Our customers carry their moulding sprues to a central grinding room, and lose material to mixing and dust on the way. We need a screenless granulator that stands beside an injection moulding press and turns its sprues into regrind on the spot.

1. Volume: 300 a year. Works cost aim €7,500 each, with no more than €20,000 spent on tooling in all.
2. Feed: sprues and runners of unfilled thermoplastics, up to 200 mm across and 6 mm thick, at 5 kg/h through whole shifts.
3. Regrind: pieces no more than 10 mm across.
4. Room, with everything shut: 1,000 mm long and 600 mm wide. The press's sprue picker lets go 1,350 mm above the floor, and the feed opening must pass under it.
5. Mass up to 300 kg, moved by two people on a flat floor.
6. Supply: 460 V, 60 Hz, three-phase, from a 16 A socket.
7. The customer's vacuum loader takes the regrind away through a 38 mm hose. If the loader stops, the machine must hold at least 6 litres.
8. Noise under 85 dB(A) at the operator's place.
9. At least 850 mm from the feed opening to the cutters, as ISO 13857 asks for an arm's reach. Nothing may fly back out. The cutters must not run with any guard open, even after one electrical fault.
10. It clears ordinary jams itself, and calls for help when it can't.
11. For a colour change, one person exposes the cutters without lifting gear and without pushing harder than 200 N.
12. Our works mills, turns, welds, cuts and folds sheet, paints and assembles. Regular suppliers offer castings, forgings, mouldings, extrusions, gears, heat treatment, grinding, wire erosion, plastics fabrication and electrical goods.

## Design

**What the sprues ask of the rotor**

A 6 mm sprue has 28 mm² of section. At a shear strength of about 40 MPa it needs 1.1 kN to cut; nylon or acetal, at about 65 MPa, needs 1.8 kN. Without a screen, the cutting teeth themselves must set the size of the granules, so I split the work in two. Long hooks break the sprues, and toothed rollers nibble the fragments.

Two hooks sweep a 250 mm circle between three rollers, each 100 mm in diameter and 80 mm long. The roller teeth are 7 mm high, 7.9 mm wide at the root and 4.1 mm at the tip. One tooth's section is (7.9 + 4.1)/2 × 7 = 42 mm², or 1.7 kN if it bites full. The flutes twist by 10° over a roller, so its seven rings meet the fixed comb in turn.

I choose an 860 W four-pole motor at 1,680 rpm and a 50:1 worm gearbox, which give 33.6 rpm. The motor's 4.9 N m × 50 × 0.72 makes about 175 N m at the rotor: 1.4 kN at a hook's tip and 3.5 kN at the roller teeth. The hook's tip moves at only 0.44 m/s, which is my main measure against noise and dust. There are 210 roller teeth, so 7,056 pass the combs each minute. At 5 kg/h and a density near 1, each must remove about 12 mm³.

Two rotors turning together would grip bulky scrap better. They also need a second shaft, more bearings, timing gears and twice the cutters. The cost aim decides for one rotor working against fixed combs.

The gearbox sits directly on the shaft, and an arm 160 mm long takes its reaction. With the motor lying across the machine, its end would be 129.5 + 237 = 366 mm from the rotor's axis. The near side already reaches 261 mm, and 627 mm breaks the width limit. The motor therefore stands upright.

Stall can reach 400 N m. That puts 2.5 kN on the arm's pin, and about 50 MPa of nominal torsion in the shaft's 34.4 mm relief, before the keyway's notch effect. The shaft is 42CrMo4; its fatigue strength at that notch is still to be worked out. If one 14.5 mm hook takes it all, the key bears 17 kN on about 4.1 × 14.5 mm, or 290 MPa, in both directions. That key is hardened. The gearbox is rated at 340 N m, so a current relay trips at an estimated 270 N m, and the gearbox sees stall only for moments. Its maker must confirm the 400 N m.

**Reach, height and the bin**

A feed shaft straight above the rotor would be simplest, but cut pieces could fly straight out. I offset the funnel and lead the sprues down a 35° chute, through a light strip curtain, into a clear box over the chamber. The chute's floor runs about 40 mm past the curtain. No straight line from the cutters then passes under the curtain's hem.

The picker sets the height, and I put the rim at 1,330 mm. From the rim, an arm's shortest way in is about 133 mm down the flare, 29 mm down the neck, 293 mm to the floor's lip and 337 mm to a hook: 792 mm. That is 58 mm short.

- Lowering the rotor by 58 mm takes about 58 × 297 × 297 mm, or 5 litres, out of a bin that holds about 7.
- Lengthening the chute's floor until the path is 850 mm leaves a throat of 74 mm. Using up all the permitted length widens it to about 175 mm, still too narrow for a 200 mm sprue.

I keep the throat and the bin for now, but the 58 mm shortfall can't stay, because an arm could reach the hooks. Before release the chute, hood and bin must be redrawn for a way in of 850 mm, with room kept for a 200 mm sprue and for 6 litres of regrind. The model doesn't have this change yet: its way in is still 792 mm.

The bin hangs by its flanges on two rails and pulls out at the free end. A 38 mm tube takes the loader's hose. Eleven slots in the back let in air through 1,565 mm², against 962 mm² in the tube's bore.

**A chamber that opens on its cutters**

A cast chamber would need patterns, and its bearing, comb and hinge seats would still have to be milled. I build it from milled plates: two 22 mm ends, two 25 mm walls and two upper blocks, screwed and dowelled. The near block carries the combs and swings out on hinges. The rotor comes down on that side, so cutting presses the block onto its wall. Two captive M10 screws hold it when the rotor reverses. The far block carries scrapers that clear the rollers' grooves.

The combs run 0.4 mm from the teeth. Slotted holes let them be set with a feeler gauge. All cutters are D2 tool steel. Combs and scrapers are wire-cut after hardening, so that distortion can't eat the gap. The rollers are turned, fluted, broached, hardened and ground.

To open the machine, one unscrews a star knob and tilts the feed box back by 60°, helped by a gas spring. Moulding this box would swallow the tooling money. I use routed polycarbonate sides and a hood bent from one sheet. Cabinet, covers and chute are laser-cut and folded, which needs no dedicated press tools at 300 a year. The bin is bare stainless steel inside, so no paint can flake from it into the regrind. Chute and chamber are painted, and must be bare or plated where plastic rubs.

Motor, gearbox, sealed 6208 bearings, seals, castors, gas spring, switches and switchgear are bought.

**Guards and jams**

The feed box and bin have key switches, and the near block has a safety sensor. Each works in two channels to a safety relay, which drops the line contactor and both reversing contactors. On a jam the rotor pauses, reverses briefly and tries again. The third jam within a minute stops it and leaves the beacon lit.

**Order of assembly**

Rollers and hooks go onto the keyed shaft first, then the end plates with their bearings. The lower case rises between the plates, and the upper blocks, hinges and combs follow. The gap is set while the rotor is still free to turn by hand. Base, cabinet and castors come next, then the gearmotor through the doorway, switchgear, covers and door. Feed box and bin go on last.

**Check against the brief**

- Cost and tooling: not costed; both must be priced before release. One rotor, folded sheet and bought drive parts serve the aim. Wire-cutting works against it, at an estimated 70 minutes for each of three combs and 47 for each of three scrapers.
- Feed size: met for passage, with about 210 mm for a 200 mm sprue at the tightest place, between the chute's floor and the curtain's clamp. Cutting is to be tested, since the hooks' rated 1.4 kN leaves little over the softer plastics' 1.1 kN. Nylon and acetal take 230 N m, above the rated 175, so the drive must be shown to bear such peaks or be enlarged.
- Output: to be tested over whole shifts; I estimate 6 kg/h against 5.
- Granule size: to be tested. The grooves are 7.9 mm wide at their mouth and 7 mm deep, but a long sliver could pass endwise.
- Room: met. Length is 909 mm of 1,000 and width 514 mm of 600 with the castors turned outward; the rim, at 1,330 mm, passes under the picker's 1,350.
- Mass: met, at 240 kg of 300. The four castors are rated at 150 kg each; rolling effort is to be tested.
- Supply: met, with a 16 A plug and 2.1 A drawn at 460 V, 60 Hz.
- Loader and bin: met for the hose, as the tube is 38 mm outside. Below its air slots the bin holds about 7 litres against 6, but only if level. Regrind heaps, so the usable volume is to be tested.
- Noise: to be tested.
- Reach: missed, 792 mm against 850, which holds up release.
- Fly-back: the direct line is closed only by the light curtain. Whether it stops thrown pieces and ricochets is to be tested, with heavier strips if not.
- Guards: met in the circuit's layout, with faults and the rotor's run-down to be tried on the first machine. The block's sensor responds only at about 8° of opening, but the feed box must already be open by then.
- Jams: the sequence is provided; its settings are to be tested.
- Opening force: to be tested. I estimate up to 170 N on the near block, with both hands, which is the heaviest task left to the operator.

design.py (build123d, millimetres) builds the pieces and their assembly, and ends with product, the parts list, where each made piece names the folder of its shop programs. Its other words: bodies: what moves as one, the first standing still; joins: how the copies of a body hold; joints: a tree, each at 0 in the pose drawn; after: joints that move first; stops: copies that meet at the end of a range; loops: pins that close a linkage; couples: gears, screws, belts and cables; rolls: how it runs on the floor; springs: their two ends; cables: drawn only; order: each copy with the way it comes from, and how far; show: about six seconds of the product at work; along: threaded on before the wire is fixed; yearly: how many are made in a year; spec: the ratings, loads, sizes and flows of such a product; turn: leaves its place by turning; drives: what moves each axis; tools: tool points with their payload; unit: two parts of one bought reducer or screw; harnesses: wires and cables with their ends, holds and runs, cut to length. Part 1 of 5:

FILE: design.py
"""Screenless beside-the-press granulator: one slow rotor in a 240 x 270 chamber, 460 V."""

from itertools import pairwise
from math import acos, asin, atan, cos, degrees, dist, hypot, radians, sin, tan

from build123d import *


# Rotor: its axis runs along x; the drive end is +x
AXIS_Z = 435
ROLLER_D, ROLLER_L, ROLLERS = 100, 80, 3
TOOTH_H, TOOTH_ROOT, TOOTH_TIP, TOOTH_PITCH, RINGS = 7, 7.9, 4.1, 12, 7
FLUTES, FLUTE, FLUTE_R = 10, [(51, 1), (41.2, -0.7), (47.5, 18), (51, 18)], 3.1
FLUTE_START, FLUTE_TWIST = 5, 10  # over a roller's length, so that its teeth meet the comb in turn
HOOK_D, HOOK_T = 250, 14.5
HOOK_ARM = [(34, 30), (40, 57), (53, 68), (50, 76), (44, 97), (26, 103), (22, 126)]  # half width, radius
HOOK_GULLETS = [(32, 115, 14), (50, 85, 12), (48, 44, 16)]  # half width, radius, cutter's radius
HOOK_BEVEL, HOOK_LAND = 30, 3  # the gullets' slope, and the square edge left under it
CUT_GAP, SIDE_GAP = 0.4, 0.5
STACK_PITCH = ROLLER_L + HOOK_T
STACK_HALF = (ROLLERS * STACK_PITCH - HOOK_T) / 2
ROLLER_X = [(k - (ROLLERS - 1) / 2) * STACK_PITCH for k in range(ROLLERS)]
HOOK_X = [x + STACK_PITCH / 2 for x in ROLLER_X[:-1]]
RING_X = [(k - (RINGS - 1) / 2) * TOOTH_PITCH for k in range(RINGS)]
STAGGER = 90  # between a cutter's two keyways
BORE_D, SEAL_D, JOURNAL_D, STUB_D = 45, 50, 40, 35
BEARING_SEAT_D = JOURNAL_D + 0.01  # k5
SHAFT_FROM, SLIP_FIT, SPACER_SEAT_D = -185, 0.03, 39.8
RELIEF_W, RELIEF_DEEP, UNDERCUT_D = 3, 0.3, 37.7  # beside ground shoulders; behind the thread, DIN 76
ROTOR_KEY, DRIVE_KEY = (14, 9, 250), (10, 8, 80)  # DIN 6885 A
ROTOR_KEY_SINK, DRIVE_KEY_SINK, KEY_ROOM, KEY_EDGE = 5.5, 5, 0.3, 0.5
KEYWAY_TOP = BORE_D / 2 + ROTOR_KEY[1] - ROTOR_KEY_SINK + KEY_ROOM
BEARING_OD, BEARING_W, BEARING_X, BEARING_FLOAT = 80, 18, 155, 1  # 6208
SEAL_OD, SEAL_W, SEAL_X = 72, 8, 145  # DIN 3760
HOUSING_SPIGOT, HOUSING_D, HOUSING_PCD = 100, 140, 120
HOUSING_X = BEARING_X + BEARING_W
HOUSING_SINK, END_WASHER_T, END_THREAD = 9, 6, (12, 28)
CAP_D, CAP_T, CAP_PCD, CAP_RECESS = 124, 20, 110, (70, 15)
TAB_WASHER_T, TAB_SLOT, TAB_SLOT_Z = 1.25, (6, 2.8, 20), -180  # MB8, DIN 5406; its slot in the thread

# Chamber: heights count from the rotor's axis, and a side's pieces are drawn on the +y side
CHAMBER_L, CHAMBER_W = 270, 240
CASE_HALF, BLOCK_H, WALL_H, WALL_T, END_T = 170, 105, 149, 25, 22
END_X = CHAMBER_L / 2 + END_T
WALL_Y = CASE_HALF - WALL_T / 2
THROAT_R, SWEEP_R, SLOT_W, SLOT_R = 56, 130, 16, 6  # room round rollers and hooks
COMB_SLOPE, COMB_T, COMB_BACK, COMB_RELIEF = 40, 16, 140, 10
WING_FROM, WING_R = 128, 4.2  # the combs' wings meet beyond the hooks' tips
SCRAPER_SLOPE, SCRAPER_T, SCRAPER_BACK = 35, 10, 130
COMB_SEAT = (COMB_SLOPE, -COMB_T, 0, COMB_BACK + SIDE_GAP)  # slope, floor and face over that radius, shoulder
SCRAPER_SEAT = (SCRAPER_SLOPE, 0, SCRAPER_T, SCRAPER_BACK + SIDE_GAP)
COMB_BOLTS = [(-20, 85), (20, 85)]
WALL_SCREWS = [(s * WALL_Y, z) for s in (-1, 1) for z in (-60, -125)]
WALL_DOWELS = [(s * WALL_Y, -92) for s in (-1, 1)]
BLOCK_SCREWS, BLOCK_DOWELS = [(150, 20), (150, 85), (115, 25)], [(75, 12), (150, 52)]
LOCK_X, LOCK_D, LOCK_GRIP, LOCK_L, LOCK_LIFT = 68, 10, 80, 100, 21  # two captive screws hold the near block down
LOCK_RING, LOCK_POCKET = (9.4, 14, 1), (17, 24)  # a screw's snap ring, and the room that it rises in
LOCK_GROOVE_Z = LOCK_POCKET[1] - LOCK_LIFT - LOCK_RING[2] - LOCK_GRIP
LOCK_SPRING, LOCK_SPRING_SEAT = (0.9, 12.4, 8, 52), (13, 22)  # wire, outside, coils, free length; it holds a loose screw up
SENSOR_AT, SENSOR_THREAD, SENSOR_L, SENSOR_SINK = (-120, 10), (12, 1), 60, 0.5  # it faces the shut block's end
CASE_THREAD, COMB_THREAD, FITTING_THREAD, KNOB_BLOCK_THREAD = (10, 22), (10, 21), (8, 15), (8, 17)  # size, depth
TROUGH_SCREWS, TROUGH_SINK = [(x, z) for x in HOOK_X for z in (-40, -80)], 8
TROUGH_HALF, TROUGH_R, TROUGH_Z = CASE_HALF - WALL_T, (127, 144), (-142, -92, -0.5)  # sole, pads' foot, top
CHEEK_T, CHEEK_R = 6, (53, 144)
CHEEK_SCREWS = [polar(135, -6 - 24 * k) for k in range(8)]  # from each side in turn, into the other cheek
DOWEL_D, DOWEL_L, DOWEL_IN, DOWEL_DEEP, DOWEL_SEAT = 8, 30, 12, 16, 7.98  # pressed into the end plates
DOWEL_SLOT = (10, DOWEL_D + 0.02)  # for the far block's outer dowels: it points at the inner one, and takes up their spacing
LOCATOR_L, LOCATOR_OUT, LOCATOR_SLOT = 24, 6, (12, DOWEL_D + 0.06, 8)  # a pin places the shut block along the rotor
LIFTING_Y = (-95, 95)  # for eye bolts M10, DIN 580, which lift the chamber alone

# Hinges: outlines are (outward, upward) from the pivot
PIVOT_OUT, LEAF_T, LEAF_FRONT = 22, 18, 23
PIVOT_Y = CASE_HALF + PIVOT_OUT
UPPER_LEAF_X, LOWER_LEAF_X = 87, 106
LEAF_HEAD = [(LEAF_FRONT, 8), (10, 19), (-PIVOT_OUT, 19)]
LOWER_LEAF = [(-PIVOT_OUT, -115), (-7, -115), (LEAF_FRONT, -68), *LEAF_HEAD]
UPPER_LEAF = [(LEAF_FRONT, 0), (LEAF_FRONT, 48), (-2, 103), (-PIVOT_OUT, 103), (-PIVOT_OUT, 0)]
BOX_LEAF = [(-PIVOT_OUT, -80), (LEAF_FRONT, -80), *LEAF_HEAD]
LONG_GRIP, SHORT_GRIP = 32, 12
LOWER_LEAF_SCREWS = [(-27, LONG_GRIP), (-100, SHORT_GRIP)]  # height, grip
UPPER_LEAF_SCREWS = [(23, LONG_GRIP), (80, SHORT_GRIP)]
BOX_LEAF_SCREWS = [(-39, LONG_GRIP), (-67, LONG_GRIP)]
PIVOT_D, PIVOT_THREAD, PIVOT_SINK, BLOCK_STOP, CONDUIT_NOTCH = 12, 10, (19, 7.5), (9, 44), (38, 18)
BLOCK_PIVOT_L, BOX_PIVOT_L = 12, 20  # the screws' shoulders
LEAF_BORE, BLOCK_BUSH_L, BOX_BUSH_L = 14, 10, 15  # H7, for dry bushes ISO 3547
STOP_SCREW = 8  # its head meets the fixed leaf
BOX_TILT, BOX_LUG_T, BOX_LUG_X = 60, 15, 88
BOX_LUG, BOX_HEEL = [(22, -22), (22, 5), (-8, 52), (-PIVOT_OUT, 52), (-PIVOT_OUT, 3), (-20, -6), (-14, -15.5)], (4, 30)
STRUT_FOOT, STRUT_HEAD = (100, -63), (92, 135)  # the gas spring's balls, y and z from the rotor's axis
STRUT_TUBE, STRUT_ROD, STRUT_SOCKET, STRUT_BALL, STRUT_OUT = (22, 122), (10, 120), (20, 30), 13, 13  # ends DIN 71802
STUD_SPACER = (8.5, 20)

# Collar and star knob
COLLAR_Z, COLLAR_H, COLLAR_T, COLLAR_END_T = AXIS_Z + BLOCK_H, 60, 20, 10
COLLAR_SCREWS = [(x, COLLAR_Z + COLLAR_H / 2) for x in (-70, 70)]
EAR_Y, EAR_R = -234, 48
WELD_BEVEL = 8
COLLAR_PLAY, COLLAR_SHIM = 0.5, (280, 56)  # round the feed box; shims take it up under the screws
KNOB_Y, KNOB_D, KNOB_H, KNOB_STUD, KNOB_TURNS = -225, 72, 47, 52, 8
KNOB_BLOCK, KNOB_BLOCK_Z, KNOB_SCREW_X, KNOB_GRIP = (65, 75, 25), 513.5, 21, 55
KNOB_TAB, KNOB_TAB_Z, KNOB_TAB_R = (70, 77, 8), 554, 10
KNOB_HUB, KNOB_WASHER_T, KNOB_PIN_D, KNOB_PIN_Z = 24, 3, 4, 9
KNOB_THREAD, KNOB_UNDERCUT_D, KNOB_SOCKET, KNOB_NECK_D = 12, 9.4, 24, 16

# Feed box: outlines are (x, z)
BOX_X, BOX_Z, BOX_LEFT, NECK_Z, TOP_Z = 143, COLLAR_Z + 1, -217, 1215, 1330
PANE_T, HOOD_T, PLATE_T, SHEET = 10, 8, 2, 1.5
BRUSHED_EDGE = (0.2, 0.5)  # the break on the sheet metal's cut edges, ISO 13715, before bending and coating; they are drawn square
COLLAR_X, PLATE_Y = BOX_X + COLLAR_PLAY, CASE_HALF - COLLAR_T - COLLAR_PLAY
BOX_HALF = PLATE_Y - PLATE_T
CHUTE_HALF = BOX_HALF - PANE_T
ROUTED_R = 6  # in the panes' hollow corners
NECK_LEFT, NECK_RIGHT, CHUTE_KNEE, CHUTE_SLOPE, FLARE = 65, 337, 1115, 35, 30
WINDOW_X, WINDOW_Z, WINDOW_SILL, PANE_RIGHT = 226, 1192, 31, 258
HOOD = [(NECK_LEFT - 1, NECK_Z), (38, NECK_Z), (BOX_LEFT, 1030), (BOX_LEFT, 748), (-BOX_X, 620), (-BOX_X, BOX_Z)]
HOOD_SCREWS = [(0, [12]), (1, range(22, 260, 58)), (2, [*range(15, 200, 58), 265]), (3, [35, 110])]  # face, distances along it
HOOD_SCREW, HOOD_SCREW_L, HOOD_SINK, HOOD_TAP = 3, 16, (6.5, 2.2), 12  # the heads lie flush, in counterbores
HOOD_WASHER = (3.2, 6, 0.5)  # ISO 7092
BACK_SCREWS_Z = [650, 765, 870, 940]
SIDE_PLATE = [(BOX_X, BOX_Z), (BOX_X, 981), (-20, 981), (BOX_LEFT, 839), *HOOD[3:]]
PLATE_BOLTS = [(-112, 624), (126, 624), (126, 735), (126, 846), (-84, 917), (-196, 784)]
SHARED_BOLT = (87, 958)  # through side plate, pane and chute
CHUTE_BOLTS = [(115, 1202), (241, 1185), (241, 1085), (172, 1017)]
CURTAIN_W, CURTAIN_H, CURTAIN_STRIPS, CURTAIN_Z, CURTAIN_SCREWS_Y = 270, 220, 6, 1196, (-110, -37, 37, 110)
CURTAIN_HEAD, CURTAIN_SLIT = 30, 3  # the least that a steel-rule die cuts
CLAMP_STRIP, CURTAIN_LAND = (16, 3), 10
CURTAIN_T, CHUTE_APRON = 0.5, 40  # the floor runs on past the curtain, and screens the gap under it from the cutters
CHUTE_LIP = (22, 25)  # out under the chute, and down the back

# Base and bin
BASE_Z, BASE_TOP, BASE_T, BASE_RIGHT, BASE_FLANGE = 96, 312, 5, 175, 92
BASE_HALF = CASE_HALF + BASE_T
BASE_SCREWS = [(x, 297) for x in (-95, 0, 95)]
LUG_BOLTS = [(x, z) for x in (72, 148) for z in (116, 238)]
LUG, LUG_T = (55, 107, 255), 8  # left, bottom, top
BIN_RAIL, BIN_Z, BIN_RIGHT = (20, 4), AXIS_Z - WALL_H - 3, 140
RAIL_LAND, RAIL_RAMP, RAIL_TAPER, BIN_LEAD_IN = 14, (25, 18), 6, 3  # the rails stand out, bent down and tapered
BIN_SECTION = [(25, 110), (148.5, 230), (148.5, BIN_Z), (168, BIN_Z)]  # the rails guide its upright walls
TUBE_D, TUBE_Z, TUBE_OUT, TUBE_L = 38, 135, 70, 205
SOCKET_D, SOCKET_L, SOCKET_NECK, SOCKET_SCREW_Z, TUBE_PLAY = 50, 30, (44, 8), 22, 0.3
WING_SCREW, WING_SCREW_L, WING_BOSS, WINGS = 6, 12, (13, 11, 8), (33, 17, 3.3)  # DIN 316
AIR_SLOT, AIR_SLOTS, AIR_PITCH, AIR_Z = (25, 6), 11, 15, 260  # half as much again as the tube's bore

# Guard switches
SWITCH, SWITCH_HOLES, SWITCH_PORT, SWITCH_SLOT = (52, 80, 30), [(-20, -38), (20, -38)], -62, -12
SWITCH_HEAD = (32, 26)
SWITCH_WELL, SWITCH_CLAMPS, SWITCH_CLAMP_PITCH = (-18, 18, -72, -46), 4, 6  # two contacts side by side
SWITCH_LID, SWITCH_LID_T, SWITCH_LID_SCREWS = [(25, -79), (25, -44), (14, -44), (14, -38)], 1.5, [(21.5, -48), (-21.5, -75.5)]
SWITCH_PLATE, SWITCH_PLATE_T = (-228, -105, 8, 97), 5  # y from, to, z from, to
SWITCH_PLATE_SCREWS = [(-125, 25), (-125, 80)]
BOX_SWITCH_Y, BIN_SWITCH_Y, BIN_SWITCH_Z = -196, -124, 300
KEY_BLOCK, KEY_HOLES, KEY_GAP, KEY_TAB, KEY_TAB_T = (44, 14, 10), (-15, 15), 1, (26, 12), 5
KEY_SETTING = 2  # each way, to line a key up with its switch
KEY_BRACKET, KEY_BRACKET_T = (-166, -140, -98, 276, 330), 2  # y of leaf, foot and far edge; z from, to
ELBOW_D, ELBOW_OUT, ELBOW_LEG, PORT_DEEP = 19, 30, 21, 10
CONDUIT_D, CONDUIT_Y, CONDUIT_Z, CONDUIT_ENTRY, CONDUIT_INSIDE_Y, GROMMET_HOLE = 14, -179, 375, (116, 197), -128, 20

# Cabinet
CAB_LEFT, CAB_TOP, CAB_HALF, RIDGE_X, EAVE_X = 177, 989, 180, 287, 609
ROOF_SLOPE, DOOR_LEAN, BELLY_RISE = 23.5, 4, 9
EAVE_Z = CAB_TOP - (EAVE_X - RIDGE_X) * tan(radians(ROOF_SLOPE))
FRAME_T, FRONT_T, ROOF_T, SKIRT, FLOOR_L = 3, 6, 2, 52, 452
CAB_IN = CAB_HALF - FRAME_T
FRAME_WINDOW, FRAME_WINDOW_R = [(202, 215), (445, 215), (445, 760), (410, 870), (202, 870)], 15  # motor and gearbox pass it
SHAFT_HOLE, PIN_HOLE, SENSOR_HOLE = HOUSING_D + 12, 38, 30  # the bearing housing comes out through the wall
COVER_BEVEL, COVER_LIFT = 30, 3
BEND_RELIEF, MITRE_GAP = 0.5, 0.4  # the corners are welded shut and dressed
COVER_PEGS, COVER_POSTS, KEYHOLE_RISE = [(235, 920), (235, 150)], [(546, 770), (585, 230)], 12
POST_D, POST_THREAD, PEG_NECK, PEG_HEAD, PEG_GRIP, PEG_L = 14, (6, 15), 6, 11, FRAME_T + 0.4, 6.5
COVER_PLAY = 1  # round its welded pegs and its screws
VENT_CORNER, VENT_PITCH, VENT_COLUMNS, VENT_ROWS = (266.5, 252), (26.5, 31.5), 9, 18
VENT_SQUARE, VENT_SPREAD = 4.5, 8
VENTS = [(VENT_CORNER[0] + i * VENT_PITCH[0], VENT_CORNER[1] + j * VENT_PITCH[1]) for j in range(VENT_ROWS) for i in range(j % 2, VENT_COLUMNS, 2)]
FOOT_HALF, FOOT_LEFT, FOOT_RIGHT, FOOT_T, FOOT_KNEE, FOOT_TOP = 226, 546, 672, 8, 126, (531, 643)
DOOR_HALF, DOOR_DEEP, DOOR_TOP, SILL = 173.5, 28, -55.5, -667  # heights count down the door from the eave
DOOR_T, DOOR_BAR, DOOR_PIVOT, DOOR_PIVOT_L, DOOR_EYE, SPINDLE_HOLE = 2, (30, 10), (159.5, -11), 10, 8.2, 12
DOOR_BOTTOM = SILL + 3.2  # on two washers
FOAM_STRIP = (8, 5)  # on the door's hinge side and the partition's lip, drawn at its free thickness
DOOR_SWING = 2 * degrees(atan((CAB_IN - DOOR_PIVOT[0]) / -DOOR_PIVOT[1]))
ISOLATOR_AT, ISOLATOR_HOLES, LATCH_AT = (0, -171), 48, (-124, -366)
SEAL_SEAT, FACE_STRIP = -ROOF_T - DOOR_BAR[0], (10, 6)  # the door's rim shuts onto foam on this plane
SEAL_LAND, LAND_PROUD, LAND_END = (20, 3), 12, 138  # behind sill and lintel, as far as the pivots
DOOR_STOP, DOOR_MIDDLE = (25, -SKIRT - SILL - 2 * LAND_PROUD - 1), (SILL - SKIRT) / 2  # an angle's legs and length
DOOR_STOP_SCREWS = [(DOOR_MIDDLE + v, SEAL_SEAT - 15) for v in (-210, 20, 250)]
CAM_RAMP = (5.5, 2.2)  # run and rise
HANDLE_D, HANDLE_L, HANDLE_H, HANDLE_R, HANDLE_U, HANDLE_Y = 10, 180, 39, 17, 177, 129  # u runs down the roof
BIN_HANDLE_Z, HANDLE_PAD_D, HANDLE_PAD_T = 225, 28, 4
CONTROL_PLATE, CONTROL_U, CONTROL_SCREWS = (206, 156, 2), 221, (138, 136)
PANEL_HOLE = 22.5  # for 22 devices, IEC 60947-5-1
HATCH, HATCH_U = (130, 110, 6), CONTROL_U + 15  # under the control plate
ESTOP_AT, START_AT, STOP_AT, BEACON_U = (-17, 0), (51, -28), (51, 28), 48
SIGN_T, WARNING_PLATE, SERVICE_PLATE, RATING_PLATE = 1, (120, 60), (100, 158), (118, 72)
SIGN_R, RIVET_D, RIVET_INSET = 3, 2, 4
BOX_SIGNS = [(WARNING_PLATE, (0, 671)), (SERVICE_PLATE, (0, 782))]
COVER_SIGNS = [(WARNING_PLATE, (269, 904)), (WARNING_PLATE, (269, 842)), (RATING_PLATE, (555, 215))]

# Castors
WHEEL_D, WHEEL_W, CASTOR_PLATE, CASTOR_HOLES, TRAIL = 75, 44, (100, 80, 3), (80, 60), 35
AXLE_Z, PEDAL_PIVOT = WHEEL_D / 2 - BASE_Z, (24, -23)
FIXED_CASTOR, SWIVEL_CASTOR = (-100, 126), (609, 180)

# Drive: worm gearbox 090 under an IEC 80 B14 motor
GEAR_X, GEAR_RATIO, WORM_Y, GEAR_HUB, GEAR_SIDE, GEAR_SPIGOT, GEAR_PCD = 270, 50, 90, 140, 67, 110, 130
MOTOR_SEAT, MOTOR_PCD, MOTOR_D, MOTOR_L, MOTOR_RPM = 129.5, 100, 156, 237, 1680
ARM_L, ARM_W, ARM_ANGLE, ARM_T, BUSH = 160, 146, 225, 10, (20, 36, 20)
ARM_X = GEAR_X - GEAR_SIDE - ARM_T
STUB_FROM, STUB_L = GEAR_X - GEAR_HUB / 2 - 1, 90  # the gearbox slides off it short of the switchgear
SHAFT_TO, DRIVE_KEY_X = STUB_FROM + STUB_L, STUB_FROM + STUB_L / 2
ARM_HUB_D, ARM_EYE_D, BUSH_SEAT = 160, 60, BUSH[1] - 0.06  # the bush is pressed in
PIN_D, PIN_FLATS, PIN_FLAT_L, PIN_THREAD, PIN_UNDERCUT_D = 30, 24, 14, 16, 13
PIN_NECK = ARM_X + (ARM_T - BUSH[2]) / 2 - 1 - END_X

# Electrics
BOARD_X, BOARD_Z, BOARD_T, BOARD_SCREWS_Z = 450, (190, 780), 2, (230, 740)
BOARD_FLANGE, BOARD_SCREW_X = 25, 15
BOARD_SPACER, PARTITION_SPACER = (6.4, 12, 1.6), (5.3, 10, 1)  # room to slide in; a bead of sealant then stops the slits
BOARD_HALF, PARTITION_HALF = CAB_IN - BOARD_SPACER[2], CAB_IN - PARTITION_SPACER[2]
BOARD_SCREWS = [(BOARD_X + BOARD_SCREW_X, z) for z in BOARD_SCREWS_Z]
BOARD_LAP = 8  # on the gland plate below and the partition above, which keep the motor bay's dust out
GLAND_Z, MOTOR_ENTRY_Y, GLAND_PLAY = 168, -75, 0.5
PARTITION_KNEE, PARTITION_LEAN, PARTITION_LIP, PARTITION_GAP, PARTITION_SCREWS = 786, 18, 20, 3.5, (25, 110)
LEAD_HOLE, LEAD_D, LEAD_AT = 8, 5, (45, 100)  # the beacon's leads: y, and up the partition
RAIL_Z, RAIL_L, RAIL_H, RAIL_SCREWS = (690, 535, 390, 260), 230, 7.5, (-107, 107)  # DIN rail 35 x 7.5
DUCT_W, DUCT_H, DUCT_T, DUCT_L, DUCT_Z = 25, 40, 1.5, 240, (767, 612, 458, 320)
DUCT_SLOT, DUCT_PITCH = 12, 20
TRUNK_Y, TRUNK_Z, TRUNK_L = 135, 530, 500  # the upright duct
DUCT_SCREWS = [(s * (DUCT_L / 2 - DUCT_PITCH), z) for z in DUCT_Z for s in (-1, 1)]
DUCT_SCREWS += [(TRUNK_Y, TRUNK_Z + s * (TRUNK_L / 2 - DUCT_PITCH)) for s in (-1, 1)]
LOOM_D, FRAME_CLIPS, DOOR_CLIP = 11, [(530, 250, 0), (575, 365, 90)], (105, -260)  # x, z and the loom's slope
FRAME_EARTH, DOOR_EARTH, RING_TAG_T = (562, 178), (105, -120), 0.8
MAINS_ENTRY, CABLE_D = (315, 35), 9  # up the floor, y
PLUG_AT, PLUG_D, PLUG_L = (340, 195), 58, 131  # it lies on the floor behind the machine
DEVICES = {  # width, height, depth, clamps a side
    "Motor breaker": (54, 85, 68, 3),
    "Control breaker": (36, 85, 68, 2),
    "Transformer": (78, 90, 85, 2),
    "Breaker contact": (9, 85, 68, 1),
    "Safety relay": (45, 76, 111, 5),
    "Logic relay": (72, 90, 58, 8),
    "Current relay": (35, 90, 65, 3),
    "Contactor": (45, 58, 73, 6),
    "Overload relay": (45, 70, 75, 4),
    "Terminal": (5.2, 48, 42, 1),
    "Earth terminal": (5.2, 48, 42, 1),
    "Rail clip": (9.5, 45, 30, 0),
}
CLAMP_Z = 18  # the wires' entries, over the rail
RAIL_ROWS = [  # from the top, and from the near side
    ["Transformer", "Control breaker", "Breaker contact", "Motor breaker"],
    ["Safety relay", "Logic relay", "Current relay"],
    ["Contactor"] * 3 + ["Overload relay"],
    ["Terminal"] * 8 + (["Terminal"] * 3 + ["Earth terminal"]) * 2 + ["Earth terminal"],  # block sensor, guard loop, motor, mains, door
]
ROW_MIDDLES = (0, 0, 0, -16)
RAIL_CLIP_SCREW = 25  # its tip bears on the rail's floor
CLIP_REACH, CLIP_T = 14, 1.5
CABLE_CLIPS = [(-15, 590), (-30, 500), (-45, 420), (-60, 340)]  # y and z behind the mounting plate
SENSOR_LEAD_D, SENSOR_ENTRY_Y, SENSOR_CLIPS = 5.2, -158, [(-162, 375), (-162, 250)]  # y and z on the front wall

# Fasteners, by thread
PITCH = {3: 0.5, 4: 0.7, 5: 0.8, 6: 1, 8: 1.25, 10: 1.5, 12: 1.75, 16: 2}
CLEAR = {3: 3.4, 4: 4.5, 5: 5.5, 6: 6.6, 8: 9, 10: 11, 12: 13.5}
CAP_HEAD = {4: (7, 3), 5: (8.5, 4), 6: (10, 5), 8: (13, 6), 10: (16, 8)}  # head, key
HEXAGON = {4: (7, 2.8, 3.2), 5: (8, 3.5, 4.7), 6: (10, 4, 5.2), 8: (13, 5.3, 6.8), 10: (16, 6.4, 8.4), 12: (18, 7.5, 10.8)}  # flats, head, nut
WASHER_T, STUD_FLANGE = 1.6, 1
BLADE_WASHER, BASE_WASHER, SPRING_WASHER = (10.5, 20, 2), (10.5, 25, 4), (10.2, 18, 2.2)  # bore, outside, thickness
PLAIN_WASHER, WIDE_WASHER, COLLAR_WASHER, CONTACT_WASHER = (8.4, 16, WASHER_T), (8.4, 20, WASHER_T), (6.4, 18, WASHER_T), (6.1, 14, 1.3)
CLINCH_HOLE, CLINCH_BODY, CLINCH_SHANK = {4: 5.4, 5: 6.4, 6: 8.7}, {4: (7.9, 2), 5: (8.7, 2), 6: (11, 4)}, 0.9  # self-clinching nuts

UP, DOWN = (Align.CENTER, Align.CENTER, Align.MIN), (Align.CENTER, Align.CENTER, Align.MAX)
CUT = Mode.SUBTRACT
X, Y, Z = Vector(1, 0, 0), Vector(0, 1, 0), Vector(0, 0, 1)
SIDES = (-1, 1)


# Outlines and features


def polar(radius, angle):
    return radius * cos(radians(angle)), radius * sin(radians(angle))


def bolt_circle(diameter, start=45):
    return [polar(diameter / 2, start + 90 * k) for k in range(4)]


def corners(length, width):
    return [(i * length / 2, j * width / 2) for i in SIDES for j in SIDES]


def oblong(u0, u1, v0, v1):
    return [(u0, v0), (u1, v0), (u1, v1), (u0, v1)]


def both_halves(half):
    return [(-u, v) for u, v in reversed(half)] + list(half)


def inset(line, by):
    """An open line of points, moved to its left with mitred corners."""
    points = [Vector(p) for p in line]
    lefts = [Z.cross((b - a).normalized()) for a, b in zip(points, points[1:])]
    moved = [p + (m + n) * (by / (1 + m.dot(n))) for p, m, n in zip(points, [lefts[0], *lefts], [*lefts, lefts[-1]])]
    return [(p.X, p.Y) for p in moved]


def outline(points, radii=None):
    """A polygon; radii rounds its corners by their numbers."""
    with BuildSketch() as shape:
        Polygon(*points, align=None)
        for k, radius in (radii or {}).items():
            fillet(shape.vertices().sort_by_distance((*points[k], 0))[0], radius)
    return shape.sketch


def bent(line, t):
    """The section of a sheet that lies to the left of a line, bent at an inside radius of t."""
    points, radii = [Vector(p) for p in line], {}
    for k in range(1, len(line) - 1):
        left = (points[k] - points[k - 1]).cross(points[k + 1] - points[k]).Z > 0
        radii[k], radii[-1 - k] = (2 * t, t) if left else (t, 2 * t)
    return outline([*line, *reversed(inset(line, t))], radii)


def flange(a, b, toward, t, angle, flat, spread=(0, 0), shoulder=(0, 0)):
    """A bend of inside radius t and its leaf, from the edge a to b of a sheet's inner face; spread widens the leaf's tip, shoulder all of it."""
    a, b = Vector(a), Vector(b)
    root, length = Plane(a, b - a, toward), (b - a).length
    c, s = polar(1, angle)
    with BuildPart() as fold:
        with BuildSketch(Plane(a, root.x_dir, root.y_dir)):
            Rectangle(length, t, align=Align.MIN)
        revolve(axis=Axis(a + root.z_dir * t, root.x_dir), revolution_arc=angle)
        with BuildSketch(Plane(root.from_local_coords((0, t * s, t - t * c)), root.x_dir, root.z_dir * c - root.y_dir * s)):
            left, right = ([(0, 0), (step + wide * t / flat, t), (step + wide, flat)] for step, wide in zip(shoulder, spread))
            Polygon(*[(length + u, v) for u, v in right], *[(-u, v) for u, v in reversed(left)], align=None)
        extrude(amount=-t)
    return fold.part


def spot(point, way):
    """The place of a hole or fastener: way points out of the face."""
    return Plane(point, z_dir=way).location


def on_x(points, x, side):
    return [spot((x, y, z), X * side) for y, z in points]


def on_y(points, y, side):
    return [spot((x, y, z), Y * side) for x, z in points]


def on_z(points, z=0, side=1):
    return [spot((x, y, z), Z * side) for x, y in points]


def within(frames, places):
    return [frame * place for frame in frames for place in places]


def raised(places, by):
    return [place * Pos(0, 0, by) for place in places]


def drill(places, d, depth):
    with Locations(*places):
        Cylinder(d / 2, depth, align=DOWN, mode=CUT)


def tap(places, d, depth):
    """A blind thread over a tap drill that goes three pitches further."""
    core, deep = d - PITCH[d], depth + 3 * PITCH[d]
    drill(places, d, depth)
    drill(places, core, deep)
    with Locations(*raised(places, -deep)):
        Cone(0, core / 2, 0.3 * core, align=DOWN, mode=CUT)


def counterbore(places, d, sink, depth):
    drill(places, CLEAR[d], depth)
    drill(places, CAP_HEAD[d][0] + 1, sink)


def hood_holes(screws):
    drill(within(PANES, screws), CLEAR[HOOD_SCREW], HOOD_T)
    drill(within(PANES, screws), *HOOD_SINK)


def key_slots(seat, t):
    with BuildSketch(Plane(seat), mode=Mode.PRIVATE) as slots:
        with Locations(*[(u, 0) for u in KEY_HOLES]):
            SlotCenterToCenter(2 * KEY_SETTING, CLEAR[5], rotation=90)
    extrude(slots.sketch, amount=t, mode=CUT)


def disc(d, z0, z1, mode=Mode.ADD):
    with Locations((0, 0, min(z0, z1))):
        Cylinder(d / 2, abs(z1 - z0), align=UP, mode=mode)


def end_rims(builder, z):
    """The round edges at one height of a turned piece, smallest first."""
    return builder.edges().filter_by(GeomType.CIRCLE).filter_by_position(Axis.Z, z - 0.01, z + 0.01).sort_by(SortBy.RADIUS)


def chute_z(x):
    return CHUTE_KNEE - (NECK_RIGHT - x) * tan(radians(CHUTE_SLOPE))


def belly_z(x):
    return BASE_Z + (x - CAB_LEFT) * tan(radians(BELLY_RISE))


def down_to_belly(point, lift=0):
    """Where a line that leans like the door meets the cabinet's underside."""
    lean = tan(radians(DOOR_LEAN))
    drop = (point[1] - belly_z(point[0]) - lift) / (1 + lean * tan(radians(BELLY_RISE)))
    return point[0] + drop * lean, point[1] - drop


def sign_rivets(signs):
    return [(x + u, z + v) for (length, width), (x, z) in signs for u, v in corners(length - 2 * RIVET_INSET, width - 2 * RIVET_INSET)]


def hood_screws():
    """The hood's screws on the plane y = 0."""
    places = []
    for face, distances in HOOD_SCREWS:
        a, b = (Vector(x, 0, z) for x, z in HOOD[face:face + 2])
        along = (b - a).normalized()
        places += [spot(a + along * d, Y.cross(along)) for d in distances]
    return places


# Datums of the modules
CHAMBER = Pos(0, 0, AXIS_Z)
NEAR, FAR = CHAMBER * Rot(0, 0, 180), CHAMBER
ROTOR = CHAMBER * Plane.YZ.location
FREE_END, DRIVE_END = NEAR * Plane.YZ.location, ROTOR
STATIONS = [Pos(x, 0, 0) for x in ROLLER_X]
GEARBOX = Pos(GEAR_X, 0, AXIS_Z)
GEAR_HOLES = bolt_circle(GEAR_PCD) + bolt_circle(GEAR_PCD, 0)
MOTOR = GEARBOX * Pos(0, WORM_Y, MOTOR_SEAT) * Rot(180, 0, 0)
MOTOR_PORT = spot((49, 102, -102), X)
ROOF = Pos(RIDGE_X, 0, CAB_TOP) * Rot(0, ROOF_SLOPE, 0)
BELLY = Pos(CAB_LEFT, 0, BASE_Z) * Rot(0, -BELLY_RISE, 0)
DOOR = Pos(EAVE_X, 0, EAVE_Z) * Rot(0, -DOOR_LEAN, 0) * Plane.YZ.location
DOOR_EYES = on_y([DOOR_PIVOT], DOOR_TOP, 1) + on_y([DOOR_PIVOT], DOOR_BOTTOM, -1)
PARTITION = Pos(BOARD_X, 0, PARTITION_KNEE) * Rot(0, -PARTITION_LEAN, 0) * Plane.YZ.location
PARTITION_HOLES = [(v, BOARD_SCREW_X) for v in PARTITION_SCREWS]
PARTITION_TURN = 90 - PARTITION_LEAN - ROOF_SLOPE
PARTITION_RISE = (-(ROOF.inverse() * PARTITION).position.Z - ROOF_T - PARTITION_GAP) / sin(radians(PARTITION_TURN))
BAY_ENTRIES = on_x([(CONDUIT_INSIDE_Y, GLAND_Z), (MOTOR_ENTRY_Y, GLAND_Z), (SENSOR_ENTRY_Y, GLAND_Z)], BOARD_X - FRAME_T, -1)
CONTROLS = ROOF * Pos(CONTROL_U, 0, CONTROL_PLATE[2])
BOX_SWITCH = Plane((-END_X - SWITCH_PLATE_T, BOX_SWITCH_Y, COLLAR_Z), -Y, -X).location
BIN_SWITCH = Plane((-END_X, BIN_SWITCH_Y, BIN_SWITCH_Z), Y, -X).location
KEY_TAB_Z = COLLAR_Z + KEY_GAP + KEY_BLOCK[2]
BOX_KEY = Plane((-END_X - SWITCH_PLATE_T - SWITCH[2] / 2, BOX_SWITCH_Y, KEY_TAB_Z), Y, Z).location
BIN_KEY_X = -END_X - SWITCH[2] - KEY_GAP - KEY_BLOCK[2]
BIN_KEY = Plane((BIN_KEY_X, BIN_SWITCH_Y, BIN_SWITCH_Z - SWITCH_SLOT), Y, -X).location
CAB_SIDE = [down_to_belly((EAVE_X, EAVE_Z)), (EAVE_X, EAVE_Z), (RIDGE_X, CAB_TOP), (CAB_LEFT, CAB_TOP), (CAB_LEFT, BASE_Z)]
KNOB_LIFT = KNOB_TURNS * PITCH[KNOB_THREAD]
KNOB_PIN = spot((0, -KNOB_HUB / 2, KNOB_PIN_Z), -Y)
KNOB_TAP = Pos(0, KNOB_Y + CASE_HALF, KNOB_BLOCK[2] / 2)
PANES = [Pos(0, s * (CHUTE_HALF + PANE_T / 2), 0) for s in SIDES]
BACK_SCREWS = on_x([(0, z) for z in BACK_SCREWS_Z], BOX_X, 1)
HANDLE_FEET = [(s * HANDLE_L / 2, 0) for s in SIDES]
ROOF_HANDLES = [ROOF * Pos(HANDLE_U, s * HANDLE_Y) for s in SIDES]
FRAME_CLIP_SEATS = [Plane.XZ.location * Pos(x, z) * Rot(0, 0, slope) for x, z, slope in FRAME_CLIPS]
RAIL_CLIP_SEAT = Pos(0, 0, RAIL_CLIP_SCREW + 1 - RAIL_H)
BIN_HANDLE = Plane((-END_X - SHEET, 0, BIN_HANDLE_Z), Y, -X).location
SOCKET = Plane((-END_X - SHEET, 0, TUBE_Z), Z, -X).location
SOCKET_TAP = spot((SOCKET_D / 2, 0, SOCKET_SCREW_Z), X)


# Rotor: axis along z


def keyed_bore():
    """Bore 45 H7 with two keyways, DIN 6885."""
    with BuildSketch() as bore:
        with Locations(Rot(0, 0, 0), Rot(0, 0, -STAGGER)):
            RectangleRounded(ROTOR_KEY[0], KEYWAY_TOP, KEY_EDGE, align=(Align.CENTER, Align.MIN))
        Circle(BORE_D / 2)
    return bore.sketch


def make_rotor_shaft():
    stack_from, collar_to = 1 - STACK_HALF, BEARING_X + BEARING_FLOAT
    reliefs = [(JOURNAL_D, stack_from - RELIEF_W), (BORE_D, STACK_HALF - RELIEF_W), (JOURNAL_D, collar_to), (STUB_D, STUB_FROM)]
    grooves = [(UNDERCUT_D, -HOUSING_X - RELIEF_W / 2)] + [(d - 2 * RELIEF_DEEP, z) for d, z in reliefs]
    seats = [(ROTOR_KEY, 0, BORE_D / 2 - ROTOR_KEY_SINK), (DRIVE_KEY, DRIVE_KEY_X, STUB_D / 2 - DRIVE_KEY_SINK),
             (TAB_SLOT, TAB_SLOT_Z, BEARING_SEAT_D / 2 - TAB_SLOT[1])]
    with BuildPart() as shaft:
        disc(JOURNAL_D, SHAFT_FROM, -HOUSING_X)  # M40 x 1.5, for the nut KM8
        disc(BEARING_SEAT_D, -HOUSING_X, collar_to + BEARING_W)  # seats for 6208
        disc(BORE_D - SLIP_FIT, stack_from, STACK_HALF)
        disc(SEAL_D, STACK_HALF, collar_to)  # the collar that the stack is clamped against
        disc(SPACER_SEAT_D, 0, STUB_FROM)
        disc(STUB_D - SLIP_FIT, 0, SHAFT_TO)
        for z in (SHAFT_FROM, stack_from, collar_to, STUB_FROM, SHAFT_TO):
            chamfer(end_rims(shaft, z)[-1], 1)
        for d, z in grooves:
            with Locations((0, 0, z)):
                add(ring(d, SEAL_D, RELIEF_W), mode=CUT)
        for (width, height, length), z, floor in seats:
            with BuildSketch(Plane((0, floor, z), Z, Y)):
                SlotOverall(length, width)
            extrude(amount=2 * height, mode=CUT)
        tap([Pos(0, 0, SHAFT_TO)], *END_THREAD)
    return shaft.part


def roller_blank():
    tip, root = ROLLER_D / 2, ROLLER_D / 2 - TOOTH_H
    teeth = [(r, x + w / 2) for x in RING_X for r, w in ((root, -TOOTH_ROOT), (tip, -TOOTH_TIP), (tip, TOOTH_TIP), (root, TOOTH_ROOT))]
    with BuildPart() as blank:
        with BuildSketch(Plane.XZ):
            Polygon((0, -ROLLER_L / 2), (root, -ROLLER_L / 2), *teeth[1:-1], (root, ROLLER_L / 2), (0, ROLLER_L / 2), align=None)
        revolve(axis=Axis.Z)
    return blank.part


def make_roller():
    flute = Solid.extrude_linear_with_rotation(outline(FLUTE[::-1], {2: FLUTE_R}).face(), (0, 0, 0), Z * ROLLER_L, FLUTE_TWIST)
    with BuildPart() as roller:
        add(roller_blank())
        with Locations((0, 0, -ROLLER_L / 2)):
            with PolarLocations(0, FLUTES, FLUTE_START):
                add(flute, mode=CUT)
        extrude(keyed_bore(), amount=ROLLER_L, both=True, mode=CUT)
    return roller.part


def make_hook():
    bevel = HOOK_T - HOOK_LAND
    with BuildPart() as hook:
        with BuildSketch():
            with PolarLocations(0, 2):
                Polygon(*both_halves(HOOK_ARM), align=None)
            Circle(ROLLER_D / 2)
            Circle(HOOK_D / 2, mode=Mode.INTERSECT)
        extrude(amount=HOOK_T / 2, both=True)
        for across, along, radius in HOOK_GULLETS:  # bevelled, so that each leaves a cutting edge
            with Locations(*on_z(corners(2 * across, 2 * along), HOOK_T / 2)):
                Cylinder(radius, HOOK_T, align=DOWN, mode=CUT)
                Cone(radius, radius + bevel * tan(radians(HOOK_BEVEL)), bevel, align=DOWN, mode=CUT)
        extrude(keyed_bore(), amount=HOOK_T, both=True, mode=CUT)
    return hook.part


def ring(bore, outside, length, edge=0):
    with BuildPart() as piece:
        disc(outside, 0, length)
        if edge:
            chamfer(piece.edges().filter_by(GeomType.CIRCLE), edge)
        disc(bore, 0, length, CUT)
    return piece.part


def make_seal_sleeve():
    length = BEARING_X - STACK_HALF
    with BuildPart() as sleeve:
        disc(SEAL_D, 0, length)
        disc(BEARING_SEAT_D + SLIP_FIT, 0, length, CUT)  # it slips over the bearing's seat
        chamfer(end_rims(sleeve, length)[-1], 1)
        chamfer([end_rims(sleeve, z)[0] for z in (0, length)], 0.5)
    return sleeve.part


def make_drive_spacer():
    return ring(JOURNAL_D, SEAL_D, GEAR_X - GEAR_HUB / 2 - HOUSING_X - BEARING_FLOAT, 0.5)


def make_end_washer():
    """Its spigot carries the outer end of the gearbox's hollow shaft, and stops short of the rotor shaft."""
    tip = SHAFT_TO + 2 - GEAR_X - GEAR_HUB / 2
    with BuildPart() as washer:
        disc(SEAL_D, 0, END_WASHER_T)
        disc(STUB_D - 2 * SLIP_FIT, tip, 0)
        chamfer([*end_rims(washer, END_WASHER_T), *end_rims(washer, tip)], 1)
        Hole(CLEAR[12] / 2)
    return washer.part


def make_bearing_housing():
    """z = 0 is the face that seats on the end plate."""
    face = HOUSING_X - END_X
    with BuildPart() as housing:
        disc(HOUSING_SPIGOT - SLIP_FIT, -END_T, 0)
        disc(HOUSING_D, 0, face)
        disc(SEAL_D + 1, -END_T, face, CUT)
        disc(SEAL_OD, SEAL_X - END_X, face, CUT)
        disc(BEARING_OD, BEARING_X - END_X, face, CUT)  # seat for 6208
        chamfer([*end_rims(housing, face), end_rims(housing, -END_T)[-1]], 0.5)
        chamfer(end_rims(housing, BEARING_X - END_X)[0], 1)  # leads the seal in
        counterbore(on_z(bolt_circle(HOUSING_PCD), face), 8, HOUSING_SINK, face)
        drill(on_z(bolt_circle(CAP_PCD, 0), face), 6, face)
    return housing.part


def make_bearing_cap():
    with BuildPart() as cap:
        disc(CAP_D, 0, CAP_T)
        chamfer(end_rims(cap, CAP_T), 1)
        disc(CAP_RECESS[0], 0, CAP_RECESS[1], CUT)
        drill(on_z(bolt_circle(CAP_PCD, 0), CAP_T), CLEAR[6], CAP_T)
    return cap.part


def make_torque_arm():
    hub, eye = ARM_HUB_D / 2, ARM_EYE_D / 2
    lean = 90 - degrees(asin((hub - eye) / ARM_L))
    (u0, v0), (u1, v1) = polar(hub, lean), polar(eye, lean)
    with BuildPart() as arm:
        with BuildSketch():
            with BuildLine():
                ThreePointArc((u0, v0), (-hub, 0), (u0, -v0))
                Line((u0, -v0), (ARM_L + u1, -v1))
                ThreePointArc((ARM_L + u1, -v1), (ARM_L + eye, 0), (ARM_L + u1, v1))
                Line((ARM_L + u1, v1), (u0, v0))
            make_face()
            Rectangle(4 * ARM_L, ARM_W, mode=Mode.INTERSECT)
        extrude(amount=ARM_T)
        disc(GEAR_SPIGOT, 0, ARM_T, CUT)  # side face of a worm box 090
        drill(on_z(bolt_circle(GEAR_PCD), ARM_T), CLEAR[10], ARM_T)
        drill([Pos(ARM_L, 0, ARM_T)], BUSH_SEAT, ARM_T)
    return arm.part


def make_torque_pin():
    tip = PIN_NECK + BUSH[2] + 4
    with BuildPart() as pin:
        disc(PIN_THREAD, -END_T, -RELIEF_W)
        disc(PIN_UNDERCUT_D, -RELIEF_W, 0)  # undercut, DIN 76
        disc(PIN_D, 0, PIN_NECK)
        disc(BUSH[0] - 0.1, PIN_NECK, tip)
        chamfer([*end_rims(pin, -END_T), *end_rims(pin, tip)], 1.5)
        with Locations(*[(s * (PIN_FLATS + PIN_D) / 2, 0, PIN_NECK) for s in SIDES]):
            Box(PIN_D, PIN_D, PIN_FLAT_L, align=DOWN, mode=CUT)
    return pin.part


# Chamber

COMB_TIP, COMB_FLOOR, COMB_HALF = ROLLER_D / 2 - TOOTH_H + CUT_GAP, ROLLER_D / 2 + CUT_GAP, ROLLER_L / 2 - SIDE_GAP
COMB_SLOT = both_halves([(TOOTH_TIP / 2 + 0.75 * CUT_GAP, COMB_FLOOR), (TOOTH_ROOT / 2 + 0.75 * CUT_GAP, COMB_TIP)])
COMB_TEETH = [(-COMB_HALF, COMB_FLOOR), *[(x + u, y) for x in RING_X for u, y in COMB_SLOT][2:-2], (COMB_HALF, COMB_FLOOR)]
COMB_ROOTS = {k: 0.5 for k, (x, y) in enumerate(COMB_TEETH) if y == COMB_FLOOR and abs(x) < COMB_HALF}
COMB_WEDGE = [(COMB_TIP, 0), (COMB_TIP, -COMB_T), (COMB_TIP + COMB_T * tan(radians(COMB_RELIEF)), -COMB_T)]  # the relief under the cutting edge


def toothed_plate(back, wings=()):
    """The outline of a comb or scraper; wings names the sides on which it reaches behind a hook."""
    reach = (STACK_PITCH - SIDE_GAP) / 2
    flanks = {s: [(COMB_HALF, WING_FROM), (reach, WING_FROM), (reach, back)] if s in wings else [(COMB_HALF, back)] for s in SIDES}
    edge = [*COMB_TEETH, *flanks[1], *[(-x, y) for x, y in reversed(flanks[-1])]]
    with BuildSketch() as plate:
        add(outline(edge, COMB_ROOTS | {edge.index((s * COMB_HALF, WING_FROM)): WING_R for s in wings}))
        with Locations(*COMB_BOLTS):
            SlotOverall(CLEAR[10] + 2, CLEAR[10], rotation=90, mode=CUT)
    return plate.sketch

def winged_comb(*wings):
    """The top face, z = 0, lies on a radius of the rotor, which runs along y."""
    with BuildPart() as comb:
        extrude(toothed_plate(COMB_BACK, wings), amount=-COMB_T)
        with BuildSketch(Plane.YZ):
            Polygon(*COMB_WEDGE, align=None)
        extrude(amount=COMB_HALF, both=True, mode=CUT)
    return comb.part


def make_comb():
    return winged_comb(*SIDES)


def make_drive_end_comb():
    return winged_comb(1)


def make_free_end_comb():
    return winged_comb(-1)


def make_scraper():
    """It strips the rising grooves with its underside, z = 0, which lies on a radius of the rotor."""
    with BuildPart() as scraper:
        extrude(toothed_plate(SCRAPER_BACK), amount=SCRAPER_T)
    return scraper.part


def brim_z(seat):
    """Where a block's slope meets the chamber's mouth."""
    slope, _, face, _ = seat
    return CHAMBER_W / 2 * tan(radians(slope)) + face / cos(radians(slope))


def case_block(seat):
    slope, floor, face, shoulder = seat
    mouth, sloped = CHAMBER_W / 2, Rot(slope, 0, 0)
    step = [tuple((sloped * Pos(0, u, v)).position)[1:] for u, v in ((shoulder, face), (shoulder, floor), (THROAT_R / 2, floor))]
    with BuildPart() as block:
        with BuildSketch(Plane.YZ):
            Polygon((THROAT_R / 2, 0), (CASE_HALF, 0), (CASE_HALF, BLOCK_H), (mouth, BLOCK_H), (mouth, brim_z(seat)), *step, align=None)
            Circle(THROAT_R, mode=CUT)
        extrude(amount=CHAMBER_L / 2, both=True)
        with BuildSketch():  # the hooks' slots
            with Locations(*[(x, 0) for x in HOOK_X]):
                add(outline(oblong(-SLOT_W / 2, SLOT_W / 2, 0, SWEEP_R), {2: SLOT_R, 3: SLOT_R}))
        revolve(axis=Axis.X, revolution_arc=90, mode=CUT)
        tap(within([sloped], within(STATIONS, on_z(COMB_BOLTS, floor))), *COMB_THREAD)
    return block.part


def make_far_block():
    inner, outer = BLOCK_DOWELS
    with BuildPart() as block:
        add(case_block(SCRAPER_SEAT))
        for s in SIDES:
            tap(on_x(BLOCK_SCREWS, s * CHAMBER_L / 2, s), *CASE_THREAD)
            drill(on_x([inner], s * CHAMBER_L / 2, s), DOWEL_D, DOWEL_DEEP)
            with BuildSketch(Plane.YZ.offset(s * CHAMBER_L / 2)):
                with Locations(outer):
                    SlotOverall(*DOWEL_SLOT, rotation=X.get_angle(Vector(outer) - Vector(inner)))
            extrude(amount=-s * DOWEL_DEEP, mode=CUT)
            tap(on_y([(s * LOWER_LEAF_X, BLOCK_H + z) for z, _ in BOX_LEAF_SCREWS], CASE_HALF, 1), *FITTING_THREAD)
    return block.part


def make_near_block():
    with BuildPart() as block:
        add(case_block(COMB_SEAT))
        Box(CHAMBER_L - SIDE_GAP, 2 * CASE_HALF, 2 * BLOCK_H, mode=Mode.INTERSECT)  # it swings between the end plates
        for s in SIDES:
            tap(on_y([(s * UPPER_LEAF_X, z) for z, _ in UPPER_LEAF_SCREWS], CASE_HALF, 1), *FITTING_THREAD)
            tap(on_y([(s * KNOB_SCREW_X, KNOB_BLOCK_Z - AXIS_Z)], CASE_HALF, 1), *KNOB_BLOCK_THREAD)
            counterbore([Pos(s * LOCK_X, WALL_Y, BLOCK_H)], LOCK_D, BLOCK_H - LOCK_GRIP, BLOCK_H)
            drill([Pos(s * LOCK_X, WALL_Y, LOCK_GRIP)], *LOCK_SPRING_SEAT)
            drill(on_z([(s * LOCK_X, WALL_Y)], 0, -1), *LOCK_POCKET)
        with BuildSketch():
            with Locations((0, WALL_Y)):
                SlotOverall(*LOCATOR_SLOT[:2], rotation=90)
        extrude(amount=LOCATOR_SLOT[2], mode=CUT)
    return block.part


def make_far_wall():
    with BuildPart() as wall:
        with Locations((0, WALL_Y, 0)):
            Box(CHAMBER_L, WALL_T, WALL_H, align=DOWN)
        for s in SIDES:
            tap(on_x(WALL_SCREWS[2:], s * CHAMBER_L / 2, s), *CASE_THREAD)
            drill(on_x(WALL_DOWELS[1:], s * CHAMBER_L / 2, s), DOWEL_D, DOWEL_DEEP)
        counterbore(on_y(TROUGH_SCREWS, CASE_HALF, 1), 8, TROUGH_SINK, WALL_T)
        drill(on_y([(x, z - AXIS_Z) for x, z in BASE_SCREWS], CASE_HALF, 1), 10, WALL_T)
    return wall.part


def make_near_wall():
    with BuildPart() as wall:
        add(make_far_wall())
        for s in SIDES:
            tap(on_y([(s * LOWER_LEAF_X, z) for z, _ in LOWER_LEAF_SCREWS], CASE_HALF, 1), *FITTING_THREAD)
            tap([Pos(s * LOCK_X, WALL_Y, 0)], LOCK_D, LOCK_L - LOCK_GRIP + 3)
        drill([Pos(0, WALL_Y, 0)], DOWEL_SEAT, LOCATOR_L - LOCATOR_OUT)
    return wall.part


def end_plate(side):
    """x = 0 is the outer face."""
    with BuildPart() as plate:
        with BuildSketch(Plane.YZ):
            Polygon(*oblong(-CASE_HALF, CASE_HALF, -WALL_H, BLOCK_H), align=None)
            Circle(HOUSING_SPIGOT / 2, mode=CUT)
        extrude(amount=-side * END_T)
        counterbore(on_x(WALL_SCREWS + BLOCK_SCREWS, 0, side), 10, END_T / 2, END_T)
        drill(on_x(WALL_DOWELS + BLOCK_DOWELS, 0, side), DOWEL_SEAT, END_T)
        tap(on_x(bolt_circle(HOUSING_PCD), 0, side), *FITTING_THREAD)
        tap(on_z([(-side * END_T / 2, y) for y in LIFTING_Y], BLOCK_H), 10, 20)
    return plate.part


def make_free_end_plate():
    with BuildPart() as plate:
        add(end_plate(-1))
        chamfer(plate.edges().filter_by(Axis.Y).group_by(Axis.Z)[0].sort_by(Axis.X)[0], BIN_LEAD_IN)
        tap(on_x(SWITCH_PLATE_SCREWS, 0, -1), 6, 13)
        tap(on_x([(BIN_SWITCH_Y + u, BIN_SWITCH_Z - v - AXIS_Z) for u, v in SWITCH_HOLES], 0, -1), 5, 12)
        tap(on_x([STRUT_FOOT], 0, -1), *FITTING_THREAD)
    return plate.part


def make_drive_end_plate():
    with BuildPart() as plate:
        add(end_plate(1))
        drill(on_x([polar(ARM_L, ARM_ANGLE)], 0, 1), PIN_THREAD, END_T)
        drill(on_x([SENSOR_AT], 0, 1), SENSOR_THREAD[0], END_T)
    return plate.part


def make_trough_rib():
    sole, foot, top = TROUGH_Z
    with BuildPart() as rib:
        with BuildSketch(Plane.YZ):
            Circle(TROUGH_R[1])
            Polygon(*oblong(-TROUGH_HALF, TROUGH_HALF, sole, top), align=None, mode=Mode.INTERSECT)
            Polygon(*oblong(-TROUGH_HALF, TROUGH_HALF, foot, top), align=None)
            Circle(TROUGH_R[0], mode=CUT)
        extrude(amount=SLOT_W / 2, both=True)
        for s in SIDES:
            tap(on_y([(0, z) for _, z in TROUGH_SCREWS[:2]], s * TROUGH_HALF, s), *FITTING_THREAD)
        drill(on_x(CHEEK_SCREWS, SLOT_W / 2, 1), CLEAR[6], SLOT_W)
    return rib.part


def make_trough_cheek():
    with BuildPart() as cheek:
        with BuildSketch(Plane.YZ):
            Circle(CHEEK_R[1])
            Circle(CHEEK_R[0], mode=CUT)
            Polygon(*oblong(-CASE_HALF, CASE_HALF, -WALL_H, TROUGH_Z[-1]), align=None, mode=Mode.INTERSECT)
        extrude(amount=CHEEK_T / 2, both=True)
        drill(on_x(CHEEK_SCREWS[::2], CHEEK_T / 2, 1), CLEAR[6], CHEEK_T)
        drill(on_x(CHEEK_SCREWS[1::2], CHEEK_T / 2, 1), 6, CHEEK_T)
    return cheek.part


def leaf_holes(screws):
    for z, grip in screws:
        counterbore(on_y([(0, z)], LEAF_FRONT, 1), 8, LEAF_FRONT + PIVOT_OUT - grip, LEAF_FRONT + PIVOT_OUT)


def fixed_leaf(points, screws):
    with BuildPart() as leaf:
        with BuildSketch(Plane.YZ):
            add(outline(points, {-1: PIVOT_OUT + 2}))
            Circle(LEAF_BORE / 2, mode=CUT)
        extrude(amount=LEAF_T / 2, both=True)
        leaf_holes(screws)
    return leaf.part


def make_left_leaf():
    with BuildPart() as leaf:
        add(fixed_leaf(LOWER_LEAF, LOWER_LEAF_SCREWS))
        with BuildSketch(Plane.YZ):  # the conduit passes behind it
            with Locations((-PIVOT_OUT, CONDUIT_Z - AXIS_Z)):
                SlotOverall(*CONDUIT_NOTCH)
        extrude(amount=LEAF_T, both=True, mode=CUT)
        drill(on_x([(0, 0)], LEAF_T / 2, 1), *PIVOT_SINK)
    return leaf.part


def make_right_leaf():
    with BuildPart() as leaf:
        add(make_left_leaf())
        mirror(about=Plane.YZ, mode=Mode.REPLACE)
    return leaf.part


def make_box_leaf():
    return fixed_leaf(BOX_LEAF, BOX_LEAF_SCREWS)


def make_upper_leaf():
    eye = PIVOT_OUT - 2
    back, front = polar(-eye, degrees(acos(eye / PIVOT_OUT))), polar(eye, -degrees(acos(eye / LEAF_FRONT)))
    with BuildPart() as leaf:
        with BuildSketch(Plane.YZ):
            with BuildLine():
                Polyline(front, *UPPER_LEAF, back)
                ThreePointArc(back, (0, -eye), front)
            make_face()
        extrude(amount=LEAF_T / 2, both=True)
        leaf_holes(UPPER_LEAF_SCREWS)
        drill(on_x([(0, 0)], LEAF_T / 2, 1), PIVOT_THREAD, LEAF_T)
        drill(on_x([BLOCK_STOP], LEAF_T / 2, 1), STOP_SCREW, LEAF_T)
    return leaf.part
